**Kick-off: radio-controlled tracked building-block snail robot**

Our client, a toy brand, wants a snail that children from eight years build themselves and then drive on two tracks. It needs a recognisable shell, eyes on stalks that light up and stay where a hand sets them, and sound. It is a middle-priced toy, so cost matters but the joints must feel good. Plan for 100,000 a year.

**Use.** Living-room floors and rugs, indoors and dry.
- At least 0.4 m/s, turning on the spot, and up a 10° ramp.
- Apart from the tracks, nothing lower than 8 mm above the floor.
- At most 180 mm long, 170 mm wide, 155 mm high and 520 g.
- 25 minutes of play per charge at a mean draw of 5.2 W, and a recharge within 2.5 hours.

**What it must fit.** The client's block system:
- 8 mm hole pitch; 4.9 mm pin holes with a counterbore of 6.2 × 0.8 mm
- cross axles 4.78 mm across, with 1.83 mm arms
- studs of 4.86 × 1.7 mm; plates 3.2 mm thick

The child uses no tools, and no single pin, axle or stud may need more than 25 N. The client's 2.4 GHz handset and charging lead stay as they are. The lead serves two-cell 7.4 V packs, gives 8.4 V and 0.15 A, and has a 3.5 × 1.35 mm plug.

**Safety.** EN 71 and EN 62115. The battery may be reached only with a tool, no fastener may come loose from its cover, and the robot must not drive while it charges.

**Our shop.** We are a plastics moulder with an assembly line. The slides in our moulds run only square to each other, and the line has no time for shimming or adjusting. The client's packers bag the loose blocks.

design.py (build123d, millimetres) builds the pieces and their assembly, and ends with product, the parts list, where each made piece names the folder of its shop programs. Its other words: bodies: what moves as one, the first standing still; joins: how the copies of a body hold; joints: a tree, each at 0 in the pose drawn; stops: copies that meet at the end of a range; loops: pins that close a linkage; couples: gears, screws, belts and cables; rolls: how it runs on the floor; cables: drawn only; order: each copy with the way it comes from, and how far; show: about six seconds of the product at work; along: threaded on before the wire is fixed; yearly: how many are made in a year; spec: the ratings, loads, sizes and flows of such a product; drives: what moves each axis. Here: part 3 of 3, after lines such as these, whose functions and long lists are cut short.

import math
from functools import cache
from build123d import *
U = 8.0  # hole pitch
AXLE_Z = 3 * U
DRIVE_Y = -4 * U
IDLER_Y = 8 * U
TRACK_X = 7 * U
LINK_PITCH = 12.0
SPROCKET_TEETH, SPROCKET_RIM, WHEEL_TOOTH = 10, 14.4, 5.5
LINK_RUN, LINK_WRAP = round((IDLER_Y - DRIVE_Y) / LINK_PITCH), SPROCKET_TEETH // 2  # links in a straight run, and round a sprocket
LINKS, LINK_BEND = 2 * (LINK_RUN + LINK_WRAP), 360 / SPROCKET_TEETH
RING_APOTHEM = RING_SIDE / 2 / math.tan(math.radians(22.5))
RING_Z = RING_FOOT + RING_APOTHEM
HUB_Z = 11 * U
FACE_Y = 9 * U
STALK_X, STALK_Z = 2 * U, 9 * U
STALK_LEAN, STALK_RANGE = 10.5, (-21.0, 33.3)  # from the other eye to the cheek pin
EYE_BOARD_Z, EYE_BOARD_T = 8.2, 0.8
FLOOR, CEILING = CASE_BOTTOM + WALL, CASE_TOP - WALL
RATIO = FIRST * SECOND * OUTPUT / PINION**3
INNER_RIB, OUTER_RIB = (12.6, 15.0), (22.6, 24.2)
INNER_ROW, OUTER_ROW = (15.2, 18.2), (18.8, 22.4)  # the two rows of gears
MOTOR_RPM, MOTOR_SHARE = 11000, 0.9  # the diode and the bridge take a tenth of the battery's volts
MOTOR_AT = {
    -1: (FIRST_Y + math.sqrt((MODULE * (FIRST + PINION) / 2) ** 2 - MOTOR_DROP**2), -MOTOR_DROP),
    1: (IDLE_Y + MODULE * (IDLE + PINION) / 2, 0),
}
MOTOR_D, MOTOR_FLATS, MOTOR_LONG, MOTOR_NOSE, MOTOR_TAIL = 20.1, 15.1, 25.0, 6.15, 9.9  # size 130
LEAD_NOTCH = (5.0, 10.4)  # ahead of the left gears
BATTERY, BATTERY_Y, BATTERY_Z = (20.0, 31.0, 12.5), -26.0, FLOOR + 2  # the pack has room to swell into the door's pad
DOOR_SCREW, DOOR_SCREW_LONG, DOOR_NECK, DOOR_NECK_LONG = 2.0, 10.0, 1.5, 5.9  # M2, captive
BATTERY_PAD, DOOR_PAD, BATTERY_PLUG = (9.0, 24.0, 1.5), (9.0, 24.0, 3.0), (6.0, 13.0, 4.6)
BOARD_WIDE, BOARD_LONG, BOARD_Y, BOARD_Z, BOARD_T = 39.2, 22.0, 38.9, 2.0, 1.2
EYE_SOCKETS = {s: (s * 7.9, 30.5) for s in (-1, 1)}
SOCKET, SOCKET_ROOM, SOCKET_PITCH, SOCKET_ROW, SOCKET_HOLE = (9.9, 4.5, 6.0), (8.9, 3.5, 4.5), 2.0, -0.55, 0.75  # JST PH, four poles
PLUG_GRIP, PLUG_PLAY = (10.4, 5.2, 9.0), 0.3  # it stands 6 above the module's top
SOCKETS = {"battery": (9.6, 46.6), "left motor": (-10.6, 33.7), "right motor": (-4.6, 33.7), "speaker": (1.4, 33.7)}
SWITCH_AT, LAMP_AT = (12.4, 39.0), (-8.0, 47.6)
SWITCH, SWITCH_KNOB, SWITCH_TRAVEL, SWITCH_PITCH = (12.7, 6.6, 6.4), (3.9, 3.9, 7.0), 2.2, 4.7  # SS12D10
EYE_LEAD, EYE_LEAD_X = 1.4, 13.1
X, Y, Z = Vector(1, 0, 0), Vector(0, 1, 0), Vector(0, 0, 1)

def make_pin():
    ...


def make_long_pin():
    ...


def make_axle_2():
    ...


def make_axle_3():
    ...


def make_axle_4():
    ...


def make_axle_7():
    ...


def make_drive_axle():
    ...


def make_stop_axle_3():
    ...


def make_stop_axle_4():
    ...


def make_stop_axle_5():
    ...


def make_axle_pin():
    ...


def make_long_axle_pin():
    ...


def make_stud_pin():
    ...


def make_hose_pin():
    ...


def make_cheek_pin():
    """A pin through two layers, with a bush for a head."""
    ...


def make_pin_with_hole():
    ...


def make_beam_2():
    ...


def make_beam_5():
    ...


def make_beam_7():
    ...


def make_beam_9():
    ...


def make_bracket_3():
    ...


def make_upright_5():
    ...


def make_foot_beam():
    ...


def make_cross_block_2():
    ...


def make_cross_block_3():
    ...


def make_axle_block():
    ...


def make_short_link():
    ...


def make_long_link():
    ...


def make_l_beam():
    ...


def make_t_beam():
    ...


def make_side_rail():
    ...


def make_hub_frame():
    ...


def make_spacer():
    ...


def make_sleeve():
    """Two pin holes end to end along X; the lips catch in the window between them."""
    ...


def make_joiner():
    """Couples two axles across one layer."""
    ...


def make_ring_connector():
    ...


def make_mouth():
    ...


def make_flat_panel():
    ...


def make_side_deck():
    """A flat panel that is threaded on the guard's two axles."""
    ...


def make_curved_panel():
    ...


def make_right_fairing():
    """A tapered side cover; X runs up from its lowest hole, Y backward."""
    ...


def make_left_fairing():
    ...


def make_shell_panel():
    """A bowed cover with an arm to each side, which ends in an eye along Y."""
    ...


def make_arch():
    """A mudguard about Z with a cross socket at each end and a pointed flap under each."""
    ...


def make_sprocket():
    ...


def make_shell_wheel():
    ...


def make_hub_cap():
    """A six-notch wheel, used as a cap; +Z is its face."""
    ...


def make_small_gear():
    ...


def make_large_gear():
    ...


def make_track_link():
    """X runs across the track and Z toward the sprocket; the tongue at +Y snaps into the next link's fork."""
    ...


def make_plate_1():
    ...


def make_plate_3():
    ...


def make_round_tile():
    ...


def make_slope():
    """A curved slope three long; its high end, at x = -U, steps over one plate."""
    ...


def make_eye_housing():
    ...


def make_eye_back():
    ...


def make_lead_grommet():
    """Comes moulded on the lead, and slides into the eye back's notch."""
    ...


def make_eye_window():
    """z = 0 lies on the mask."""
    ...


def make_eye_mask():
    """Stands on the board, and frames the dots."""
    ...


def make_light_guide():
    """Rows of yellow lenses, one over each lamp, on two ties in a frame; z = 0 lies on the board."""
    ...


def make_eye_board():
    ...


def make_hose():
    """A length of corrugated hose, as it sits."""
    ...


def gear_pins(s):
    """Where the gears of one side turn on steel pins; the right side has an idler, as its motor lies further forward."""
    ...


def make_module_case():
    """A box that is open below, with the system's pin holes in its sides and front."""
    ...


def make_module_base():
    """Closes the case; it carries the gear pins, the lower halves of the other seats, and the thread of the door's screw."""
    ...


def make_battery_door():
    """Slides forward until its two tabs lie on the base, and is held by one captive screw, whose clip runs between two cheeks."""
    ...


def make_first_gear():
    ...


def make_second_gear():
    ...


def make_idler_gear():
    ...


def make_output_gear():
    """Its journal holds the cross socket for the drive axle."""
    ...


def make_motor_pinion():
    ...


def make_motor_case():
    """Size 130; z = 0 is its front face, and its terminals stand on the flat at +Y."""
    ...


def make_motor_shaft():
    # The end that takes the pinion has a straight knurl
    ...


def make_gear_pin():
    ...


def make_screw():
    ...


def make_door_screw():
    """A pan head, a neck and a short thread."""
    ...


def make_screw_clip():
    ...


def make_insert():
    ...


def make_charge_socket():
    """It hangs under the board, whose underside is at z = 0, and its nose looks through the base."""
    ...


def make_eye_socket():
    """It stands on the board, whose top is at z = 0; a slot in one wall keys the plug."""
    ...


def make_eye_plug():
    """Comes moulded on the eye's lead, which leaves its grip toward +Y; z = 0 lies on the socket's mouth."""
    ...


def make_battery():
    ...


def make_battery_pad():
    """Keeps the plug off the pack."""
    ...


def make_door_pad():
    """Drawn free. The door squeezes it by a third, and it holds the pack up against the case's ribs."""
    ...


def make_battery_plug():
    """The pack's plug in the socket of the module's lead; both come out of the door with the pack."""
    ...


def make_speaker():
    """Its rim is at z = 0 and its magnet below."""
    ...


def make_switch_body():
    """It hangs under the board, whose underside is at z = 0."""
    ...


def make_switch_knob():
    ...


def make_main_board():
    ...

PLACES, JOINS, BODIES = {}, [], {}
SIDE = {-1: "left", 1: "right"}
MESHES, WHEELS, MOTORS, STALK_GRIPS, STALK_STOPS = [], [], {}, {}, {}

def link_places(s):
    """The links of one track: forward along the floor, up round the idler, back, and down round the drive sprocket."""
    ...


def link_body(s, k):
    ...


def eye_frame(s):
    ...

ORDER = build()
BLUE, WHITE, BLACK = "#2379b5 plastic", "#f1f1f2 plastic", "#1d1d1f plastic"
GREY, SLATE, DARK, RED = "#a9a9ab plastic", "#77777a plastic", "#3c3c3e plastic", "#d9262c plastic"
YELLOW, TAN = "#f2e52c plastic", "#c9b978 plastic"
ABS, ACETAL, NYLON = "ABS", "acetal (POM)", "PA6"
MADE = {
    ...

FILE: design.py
    "Plate 1x1": ("plate_1", ABS, BLUE),
    "Plate 1x3": ("plate_3", ABS, BLUE),
    "Round tile": ("round_tile", ABS, YELLOW),
    "Curved slope": ("slope", ABS, BLUE),
    "Eye housing": ("eye_housing", ABS, BLACK),
    "Eye back": ("eye_back", ABS, BLACK),
    "Eye window": ("eye_window", "PC", "clear"),
    "Eye mask": ("eye_mask", ABS, DARK),
    "Light guide": ("light_guide", "PC", YELLOW),
    "Eye board": ("eye_board", "FR4", "black plastic"),
}
MOTOR = f"brushed DC motor, size 130, 7.4 V {MOTOR_RPM} rpm 1 W, with suppression capacitors and a knurled shaft end"
POWER_SWITCH = "slide switch SS12D10G7, 2 A"
BOUGHT = {
    "Motor case": {"bought": MOTOR, "material": "steel", "finish": "zinc steel", "grams": 16},
    "Motor shaft": {"bought": MOTOR, "material": "steel", "finish": "steel", "grams": 1},
    "Power switch body": {"bought": POWER_SWITCH, "material": "PA6", "finish": "black plastic", "grams": 1},
    "Power switch knob": {"bought": POWER_SWITCH, "material": "PA6", "finish": "black plastic", "grams": 0.3},
    "Battery": {"bought": "lithium polymer battery 2S 7.4 V 0.3 Ah, with protection, balancing and thermistor", "finish": "blue plastic", "grams": 18},
    "Battery plug": {"bought": "in-line plug and socket, 2 pole, 2 mm pitch, 2 A", "material": "PA6", "finish": "white plastic", "grams": 0.4},
    "Battery pad": {"bought": "self-adhesive foam pad 9 x 24 x 1.5", "material": "foam", "finish": "black rubber", "grams": 0.05},
    "Door pad": {"bought": "self-adhesive foam pad 9 x 24 x 3", "material": "foam", "finish": "black rubber", "grams": 0.1},
    "Lead grommet": {"bought": "strain relief sleeve, moulded on a four-core lead", "material": "PVC", "finish": "black plastic", "grams": 0.05},
    "Speaker": {"bought": "speaker 20 mm, 32 ohm 0.25 W", "material": "steel", "finish": "zinc steel", "grams": 2.4},
    "Hose": {"bought": "corrugated hose 7 mm, cut to 90 mm", "material": "LDPE", "finish": "#dfe6e4 plastic", "grams": 1.2, "flexible": True},
    "Gear pin": {"bought": "ISO2338 2x12"},
    "Screw": {"bought": "TAPPING 2.2x8"},
    "Door screw": {"bought": "captive pan head screw M2 x 10, cross recess, neck 1.5", "material": "steel", "finish": "zinc steel", "grams": 0.3,
                   "threads": [{"male": True, "d": DOOR_SCREW, "pitch": 0.4, "from": [0, 0, -DOOR_NECK_LONG], "to": [0, 0, -DOOR_SCREW_LONG]}]},
    "Door screw clip": {"bought": "DIN6799 1.5"},
    "Door insert": {"bought": "INSERT M2x4"},
    "Charge socket": {"bought": "upright DC socket 3.5 x 1.35 for boards, 9 V 1 A", "material": "PBT-GF30", "finish": "black plastic", "grams": 0.9},
    "Eye socket": {"bought": "socket JST B4B-PH-K, 4 pole, 2 mm pitch, 2 A", "material": "PA6", "finish": "white plastic", "grams": 0.2},
    "Eye plug": {"bought": "keyed plug JST PH, 4 pole, with a grip moulded on a four-core lead", "material": "PVC", "finish": "black plastic", "grams": 0.7},
}

if __name__ == "__main__":
    shape = cache(lambda make: make())
    assembly = Compound(children=[
        *[place * shape(make_module_case) for place in PLACES["Module case"]],  # Module case
        *[place * shape(make_module_base) for place in PLACES["Module base"]],  # Module base
        *[place * shape(make_battery_door) for place in PLACES["Battery door"]],  # Battery door
        *[place * shape(make_first_gear) for place in PLACES["First gear"]],  # First gear
        *[place * shape(make_second_gear) for place in PLACES["Second gear"]],  # Second gear
        *[place * shape(make_idler_gear) for place in PLACES["Idler gear"]],  # Idler gear
        *[place * shape(make_output_gear) for place in PLACES["Output gear"]],  # Output gear
        *[place * shape(make_motor_pinion) for place in PLACES["Motor pinion"]],  # Motor pinion
        *[place * shape(make_main_board) for place in PLACES["Main board"]],  # Main board
        *[place * shape(make_pin) for place in PLACES["Black pin"]],  # Black pin
        *[place * shape(make_pin) for place in PLACES["Grey pin"]],  # Grey pin
        *[place * shape(make_long_pin) for place in PLACES["Blue long pin"]],  # Blue long pin
        *[place * shape(make_axle_pin) for place in PLACES["Blue axle pin"]],  # Blue axle pin
        *[place * shape(make_axle_pin) for place in PLACES["Black axle pin"]],  # Black axle pin
        *[place * shape(make_long_axle_pin) for place in PLACES["Black long axle pin"]],  # Black long axle pin
        *[place * shape(make_stud_pin) for place in PLACES["Stud pin"]],  # Stud pin
        *[place * shape(make_hose_pin) for place in PLACES["Hose pin"]],  # Hose pin
        *[place * shape(make_cheek_pin) for place in PLACES["Cheek pin"]],  # Cheek pin
        *[place * shape(make_pin_with_hole) for place in PLACES["Blue pin with hole"]],  # Blue pin with hole
        *[place * shape(make_pin_with_hole) for place in PLACES["White pin with hole"]],  # White pin with hole
        *[place * shape(make_axle_2) for place in PLACES["Red axle 2L"]],  # Red axle 2L
        *[place * shape(make_axle_3) for place in PLACES["Ring axle"]],  # Ring axle
        *[place * shape(make_axle_4) for place in PLACES["Grey axle 4L"]],  # Grey axle 4L
        *[place * shape(make_axle_7) for place in PLACES["Red axle 7L"]],  # Red axle 7L
        *[place * shape(make_drive_axle) for place in PLACES["Drive axle"]],  # Drive axle
        *[place * shape(make_stop_axle_3) for place in PLACES["Tan stop axle 3L"]],  # Tan stop axle 3L
        *[place * shape(make_stop_axle_4) for place in PLACES["Grey stop axle 4L"]],  # Grey stop axle 4L
        *[place * shape(make_stop_axle_5) for place in PLACES["Grey stop axle 5L"]],  # Grey stop axle 5L
        *[place * shape(make_beam_2) for place in PLACES["Blue beam 2L"]],  # Blue beam 2L
        *[place * shape(make_beam_5) for place in PLACES["Blue beam 5L"]],  # Blue beam 5L
        *[place * shape(make_beam_7) for place in PLACES["Blue beam 7L"]],  # Blue beam 7L
        *[place * shape(make_beam_9) for place in PLACES["Blue beam 9L"]],  # Blue beam 9L
        *[place * shape(make_bracket_3) for place in PLACES["Black bracket 3L"]],  # Black bracket 3L
        *[place * shape(make_bracket_3) for place in PLACES["Blue bracket 3L"]],  # Blue bracket 3L
        *[place * shape(make_upright_5) for place in PLACES["Blue upright 5L"]],  # Blue upright 5L
        *[place * shape(make_foot_beam) for place in PLACES["Blue foot beam"]],  # Blue foot beam
        *[place * shape(make_cross_block_2) for place in PLACES["Blue cross block 2L"]],  # Blue cross block 2L
        *[place * shape(make_cross_block_2) for place in PLACES["White cross block 2L"]],  # White cross block 2L
        *[place * shape(make_cross_block_3) for place in PLACES["Blue cross block 3L"]],  # Blue cross block 3L
        *[place * shape(make_axle_block) for place in PLACES["Black axle block"]],  # Black axle block
        *[place * shape(make_short_link) for place in PLACES["White short link"]],  # White short link
        *[place * shape(make_long_link) for place in PLACES["White long link"]],  # White long link
        *[place * shape(make_l_beam) for place in PLACES["Black L beam"]],  # Black L beam
        *[place * shape(make_t_beam) for place in PLACES["Blue T beam"]],  # Blue T beam
        *[place * shape(make_side_rail) for place in PLACES["Blue side rail"]],  # Blue side rail
        *[place * shape(make_hub_frame) for place in PLACES["Blue hub frame"]],  # Blue hub frame
        *[place * shape(make_spacer) for place in PLACES["Blue spacer"]],  # Blue spacer
        *[place * shape(make_spacer) for place in PLACES["White spacer"]],  # White spacer
        *[place * shape(make_sleeve) for place in PLACES["White sleeve"]],  # White sleeve
        *[place * shape(make_joiner) for place in PLACES["White joiner"]],  # White joiner
        *[place * shape(make_ring_connector) for place in PLACES["Blue ring connector"]],  # Blue ring connector
        *[place * shape(make_ring_connector) for place in PLACES["White ring connector"]],  # White ring connector
        *[place * shape(make_mouth) for place in PLACES["Yellow mouth"]],  # Yellow mouth
        *[place * shape(make_flat_panel) for place in PLACES["Blue flat panel"]],  # Blue flat panel
        *[place * shape(make_side_deck) for place in PLACES["Blue side deck"]],  # Blue side deck
        *[place * shape(make_curved_panel) for place in PLACES["Blue curved panel"]],  # Blue curved panel
        *[place * shape(make_curved_panel) for place in PLACES["Black curved panel"]],  # Black curved panel
        *[place * shape(make_left_fairing) for place in PLACES["Left fairing"]],  # Left fairing
        *[place * shape(make_right_fairing) for place in PLACES["Right fairing"]],  # Right fairing
        *[place * shape(make_shell_panel) for place in PLACES["Shell panel"]],  # Shell panel
        *[place * shape(make_arch) for place in PLACES["Green arch"]],  # Green arch
        *[place * shape(make_shell_wheel) for place in PLACES["Green wheel"]],  # Green wheel
        *[place * shape(make_large_gear) for place in PLACES["Large gear"]],  # Large gear
        *[place * shape(make_small_gear) for place in PLACES["Small gear"]],  # Small gear
        *[place * shape(make_sprocket) for place in PLACES["Sprocket"]],  # Sprocket
        *[place * shape(make_hub_cap) for place in PLACES["Hub cap"]],  # Hub cap
        *[place * shape(make_track_link) for place in PLACES["Track link"]],  # Track link
        *[place * shape(make_plate_1) for place in PLACES["Plate 1x1"]],  # Plate 1x1
        *[place * shape(make_plate_3) for place in PLACES["Plate 1x3"]],  # Plate 1x3
        *[place * shape(make_round_tile) for place in PLACES["Round tile"]],  # Round tile
        *[place * shape(make_slope) for place in PLACES["Curved slope"]],  # Curved slope
        *[place * shape(make_eye_housing) for place in PLACES["Eye housing"]],  # Eye housing
        *[place * shape(make_eye_back) for place in PLACES["Eye back"]],  # Eye back
        *[place * shape(make_eye_window) for place in PLACES["Eye window"]],  # Eye window
        *[place * shape(make_eye_mask) for place in PLACES["Eye mask"]],  # Eye mask
        *[place * shape(make_light_guide) for place in PLACES["Light guide"]],  # Light guide
        *[place * shape(make_eye_board) for place in PLACES["Eye board"]],  # Eye board
        *[place * shape(make_motor_case) for place in PLACES["Motor case"]],  # Motor case
        *[place * shape(make_motor_shaft) for place in PLACES["Motor shaft"]],  # Motor shaft
        *[place * shape(make_switch_body) for place in PLACES["Power switch body"]],  # Power switch body
        *[place * shape(make_switch_knob) for place in PLACES["Power switch knob"]],  # Power switch knob
        *[place * shape(make_battery) for place in PLACES["Battery"]],  # Battery
        *[place * shape(make_battery_plug) for place in PLACES["Battery plug"]],  # Battery plug
        *[place * shape(make_battery_pad) for place in PLACES["Battery pad"]],  # Battery pad

        *[place * shape(make_door_pad) for place in PLACES["Door pad"]],  # Door pad
        *[place * shape(make_lead_grommet) for place in PLACES["Lead grommet"]],  # Lead grommet
        *[place * shape(make_speaker) for place in PLACES["Speaker"]],  # Speaker
        *[place * shape(make_hose) for place in PLACES["Hose"]],  # Hose
        *[place * shape(make_gear_pin) for place in PLACES["Gear pin"]],  # Gear pin
        *[place * shape(make_screw) for place in PLACES["Screw"]],  # Screw
        *[place * shape(make_door_screw) for place in PLACES["Door screw"]],  # Door screw
        *[place * shape(make_screw_clip) for place in PLACES["Door screw clip"]],  # Door screw clip
        *[place * shape(make_insert) for place in PLACES["Door insert"]],  # Door insert
        *[place * shape(make_charge_socket) for place in PLACES["Charge socket"]],  # Charge socket
        *[place * shape(make_eye_socket) for place in PLACES["Eye socket"]],  # Eye socket
        *[place * shape(make_eye_plug) for place in PLACES["Eye plug"]],  # Eye plug
    ])


def hinge(name, point, axis=X, **words):
    return {"name": name, "type": "hinge", "on": "frame", "moves": name, "at": list(point), "axis": list(axis), **words}


def link_pin(s, k):
    """Where the fork of link k hinges on the link before it."""
    return list((link_places(s)[k] * Pos(0, -LINK_PITCH / 2, 0)).position)


def link_bend(along):
    """The angle of a hinge that has come so many pitches along its loop: it folds as it runs onto a sprocket, and opens as it leaves."""
    along = (along - 0.5) % (LINKS / 2) + 0.5
    return LINK_BEND * min(max(along - LINK_RUN + 0.5, 0), 1, LINKS / 2 + 0.5 - along)


def track_joints(s):
    """A chain of limp hinges; the last link's own hinge closes the loop."""
    found = [hinge(link_body(s, -1), (s * TRACK_X, DRIVE_Y, AXLE_Z), range=[LINK_BEND / 2 - 180, LINK_BEND / 2], limp=True)]
    return found + [hinge(link_body(s, k), link_pin(s, k), on=link_body(s, k - 1), range=[-link_bend(k), LINK_BEND - link_bend(k)], limp=True) for k in range(LINKS - 1)]


def joints():
    """Only the two drives have motors: a hand sets the stalks and turns the hub, and the shell's tie bars lie free in their holes."""
    found = [hinge("hub", (0, 0, HUB_Z))]
    found += [hinge(f"{name} tie bar", (0, e * RING_APOTHEM, RING_Z + 2 * U)) for name, e in (("rear", -1), ("front", 1))]
    for s, side in SIDE.items():
        found += [hinge(f"{side} drive", (s * TRACK_X, DRIVE_Y, AXLE_Z), -X), hinge(f"{side} idler", (s * TRACK_X, IDLER_Y, AXLE_Z), -X)]
        found += [hinge(f"{side} {name} gear", (s * OUTER_ROW[0], y, AXLE_Z), -X) for name, y in zip(("second", "first", "idler"), gear_pins(s))]
        found.append(hinge(f"{side} rotor", (0, MOTOR_AT[s][0], AXLE_Z + MOTOR_AT[s][1]), -X))
        found += track_joints(s)
        found.append(hinge(f"{side} stalk", (s * STALK_X, FACE_Y + U, STALK_Z), Y * s, range=list(STALK_RANGE), holds_by=STALK_GRIPS[s]))
    found.append({"name": "power switch", "type": "slide", "on": "frame", "moves": "switch knob", "at": [*SWITCH_AT, AXLE_Z + BOARD_Z - SWITCH[2]],
                  "axis": list(X), "range": [-SWITCH_TRAVEL, 0], "holds_by": ["Power switch knob-1", "Power switch body-1"]})
    return found


def stops():
    found, (inward, outward) = [], STALK_RANGE
    for s, side in SIDE.items():
        own = STALK_STOPS[s]
        found.append({"joint": f"{side} stalk", "at": inward, "between": [own["eye"], STALK_STOPS[-s]["eye"]]})
        found.append({"joint": f"{side} stalk", "at": outward, "between": [own["link"], own["cheek"]]})
    return found


def cable(d, colour, *way):
    return {"d": d, "finish": f"{colour} plastic", "through": [[body, list(Vector(point)), list(Vector(heading).normalized())] for body, point, heading in way]}


def module_leads():
    """Red and black wires from each terminal to its plug under the board, crossing the left rib ahead of the gears."""
    leads, top, low, terminal = [], CEILING - 3.35, FLOOR + 3, MOTOR_LONG / 2 - 2
    (left_y, left_z), right_y = MOTOR_AT[-1], MOTOR_AT[1][0]
    pack_top, plug_end = BATTERY_Z + BATTERY[2], BATTERY_PLUG[1] / 2
    for k, colour in ((1, "red"), (-1, "black")):
        lift, plug_z = 0.45 * k, pack_top + BATTERY_PAD[2] + BATTERY_PLUG[2] / 2

        def left_bay(lane):
            """Through the notch in the left rib, forward past the right motor and down."""
            y, x = LEAD_NOTCH[1] - 1.7 - 1.2 * lane, -16.6 - lane
            return [((-INNER_RIB[0], y, top + lift), -X), ((x, 13.5, top - 1 + lift), (0, 1, -0.5)), ((x, 26, low + lift), Y)]

        start = (terminal, left_y + 4.5 * k, left_z + 8.4)
        ways = {
            "left motor": [(start, (-0.4, 1, 0.4)), *[((8.4, 3, top + lift), Y)] * (k < 0), ((3.6, 9, top + lift), -X), *left_bay(0)],
            "speaker": [((-6.8, 1.2 * k, CEILING - 2.1), (0, 1, -0.5)), *left_bay(1), ((-11, 34.6, low - 0.8 + lift), X), ((-3.6, 34.2, low - 0.8 + lift), X)],
            "battery": [((k, BATTERY_Y + plug_end, plug_z), Y), ((3, -15, top + lift), (0, 1, 0.1)), ((-3, -11.6, top + lift), -X), ((-9.4, -5, top + lift), Y), ((-9.4, 2, top + lift), Y),
                        *left_bay(2), ((-13, 36.4, low - 1.2 + lift), (1, 0.6, 0)), ((4, 46.6, low - 1.2 + lift), X)],
            "right motor": [((-terminal, right_y + 8.4, 4.5), (0.5, 0, -1)), ((-8.8, right_y + 8.4, -2.4), (0.1, 0.1, -1))] if k > 0 else [((-terminal, right_y + 8.4, -4.5), (1, 1, -1))],
        }
        slack = (((-7.6, 31), Y), ((-11, 42), Y), ((-8, 45), X), ((-5, 42), -Y), ((-4.6, 37), -Y))  # to plug it in while the case is lifted
        ways["right motor"] += [((*point, low + 1.9 + lift), heading) for point, heading in slack]
        for name, way in ways.items():
            x, y = SOCKETS[name]
            way += [((x + lift, y, BOARD_Z - 5), Z), ((x + lift, y, BOARD_Z), Z)]
        ways["pack"] = [((k, BATTERY_Y - BATTERY[1] / 2 + 1.5, pack_top), Z), ((k, BATTERY_Y - plug_end, plug_z), Y)]
        leads += [cable(0.8, colour, *[("frame", Vector(point) + Z * AXLE_Z, heading) for point, heading in way]) for way in ways.values()]
    return leads


def eye_lead(s):
    """From the eye's board, under the head panel and down behind the face, with a loop for posing, to its plug in the module's top."""
    stalk, (x, y), r = f"{SIDE[s]} stalk", EYE_SOCKETS[s], 5.5
    outlet = (x, y + PLUG_GRIP[1] / 2, AXLE_Z + BOARD_Z + BOARD_T + SOCKET[2] + PLUG_GRIP[2] - 2)
    start, leave, dip = ((eye_frame(s) * Pos(s * EYE_LEAD_X, *p)).position for p in ((0, EYE_BOARD_Z), (0, -0.8), (-4, -7)))
    loop = [((x, 63, 78), -Z), ((x + s * r, 62, 78 - r), X * s), ((x + 2 * s * r, 61, 78), Z), ((x + s * r, 60, 78 + r), X * -s), ((x, 59, 78), -Z)]
    way = [((x, 64, 99), (0, -0.4, -1)), *loop, ((x, 59, 62), -Z), ((x, 44, outlet[2]), -Y), (outlet, -Y)]
    return cable(EYE_LEAD, "black", (stalk, start, -Y), (stalk, leave, -Y), (stalk, dip, (0, -0.6, -1)), *[("frame", *point) for point in way])


def driving(*stations, seconds=0.25):
    steps = []
    for ahead in stations:
        move = {"roll": math.radians(ahead * LINK_BEND) * (SPROCKET_RIM + WHEEL_TOOTH)}
        for s in SIDE:
            move[link_body(s, -1)] = -ahead * LINK_BEND
            move |= {link_body(s, k): link_bend(k - ahead) - link_bend(k) for k in range(LINKS - 1)}
        steps.append({"move": move, "seconds": seconds, "steady": True})
    return steps


AHEAD = [k + 0.5 for k in range(LINK_WRAP)]

product = {
    "name": "Radio-controlled tracked building-block snail robot (toy)",
    "yearly": 100000,
    "pieces": {**{name: {"folder": folder, "material": material, "finish": finish} for name, (folder, material, finish) in MADE.items()}, **BOUGHT},
    "bodies": {"frame": ["Module case-1"], **BODIES},
    "joins": JOINS,
    "joints": joints(),
    "stops": stops(),
    "loops": [{"between": [link_body(s, -2), link_body(s, -1)], "at": link_pin(s, -1), "axis": list(X)} for s in SIDE],
    "couples": MESHES,
    "rolls": {"along": list(Y), "wheels": WHEELS},  # each sprocket rolls on the lower run of its track
    "drives": [{"joint": f"{side} drive", "by": MOTORS[s], "rated": 0.026, "peak": 0.075, "speed": round(MOTOR_SHARE * MOTOR_RPM * 6 / RATIO), "brake": False} for s, side in SIDE.items()],
    # Charging: the kit's USB charging lead for two cells (8.4 V, 0.15 A, with cut-off and lamp in its plug; like the handset, no part of the robot) goes into
    #   the socket J7 in the module's underside. It charges the pack in place in two hours, by fuse F2 and the power switch's OFF contact: the robot can't run on it.
    # Battery rail: the 2S pack, 7.4 V and 1.5 A at most, by its in-line plug, J1, fuse F1, power switch SW1 and a series diode; the switch cuts the drives.
    #   The suppressor D4 holds the rail under 13 V when the robot is pushed and its motors generate.
    #   Left and right motor: the two bridges of the DRV8848, limited to 0.6 A each, by J2 and J3. No brakes and no encoders;
    #   the controller reads both shunts (AIN0, AIN7), and stops a motor that has stalled.
    #   Speaker: transistor Q1 and a series resistor, by J4.
    # Logic rail: 3.3 V and 150 mA from the step-down converter TPS62172, for the radio module, the status lamp and both eyes.
    #   Eyes: four-core leads (3.3 V, ground, data, reset) from J5 and J6.
    "cables": module_leads() + [eye_lead(s) for s in SIDE],
    "order": ORDER,
    "show": [
        {"light": True, "seconds": 0.4},
        *driving(*AHEAD),
        {"move": {"left stalk": 30, "right stalk": 30, "hub": 180}, "seconds": 0.9},
        {"move": {"left stalk": 0, "right stalk": 0, "hub": 360}, "seconds": 0.9},
        *driving(*AHEAD[-2::-1], -0.5),
        *driving(*AHEAD),
    ],
    "spec": {"size": [160, 151, 138], "grams": 460, "volts": 7.4, "watts": 5.2, "run_hours": 0.42, "use": "toy"},
}
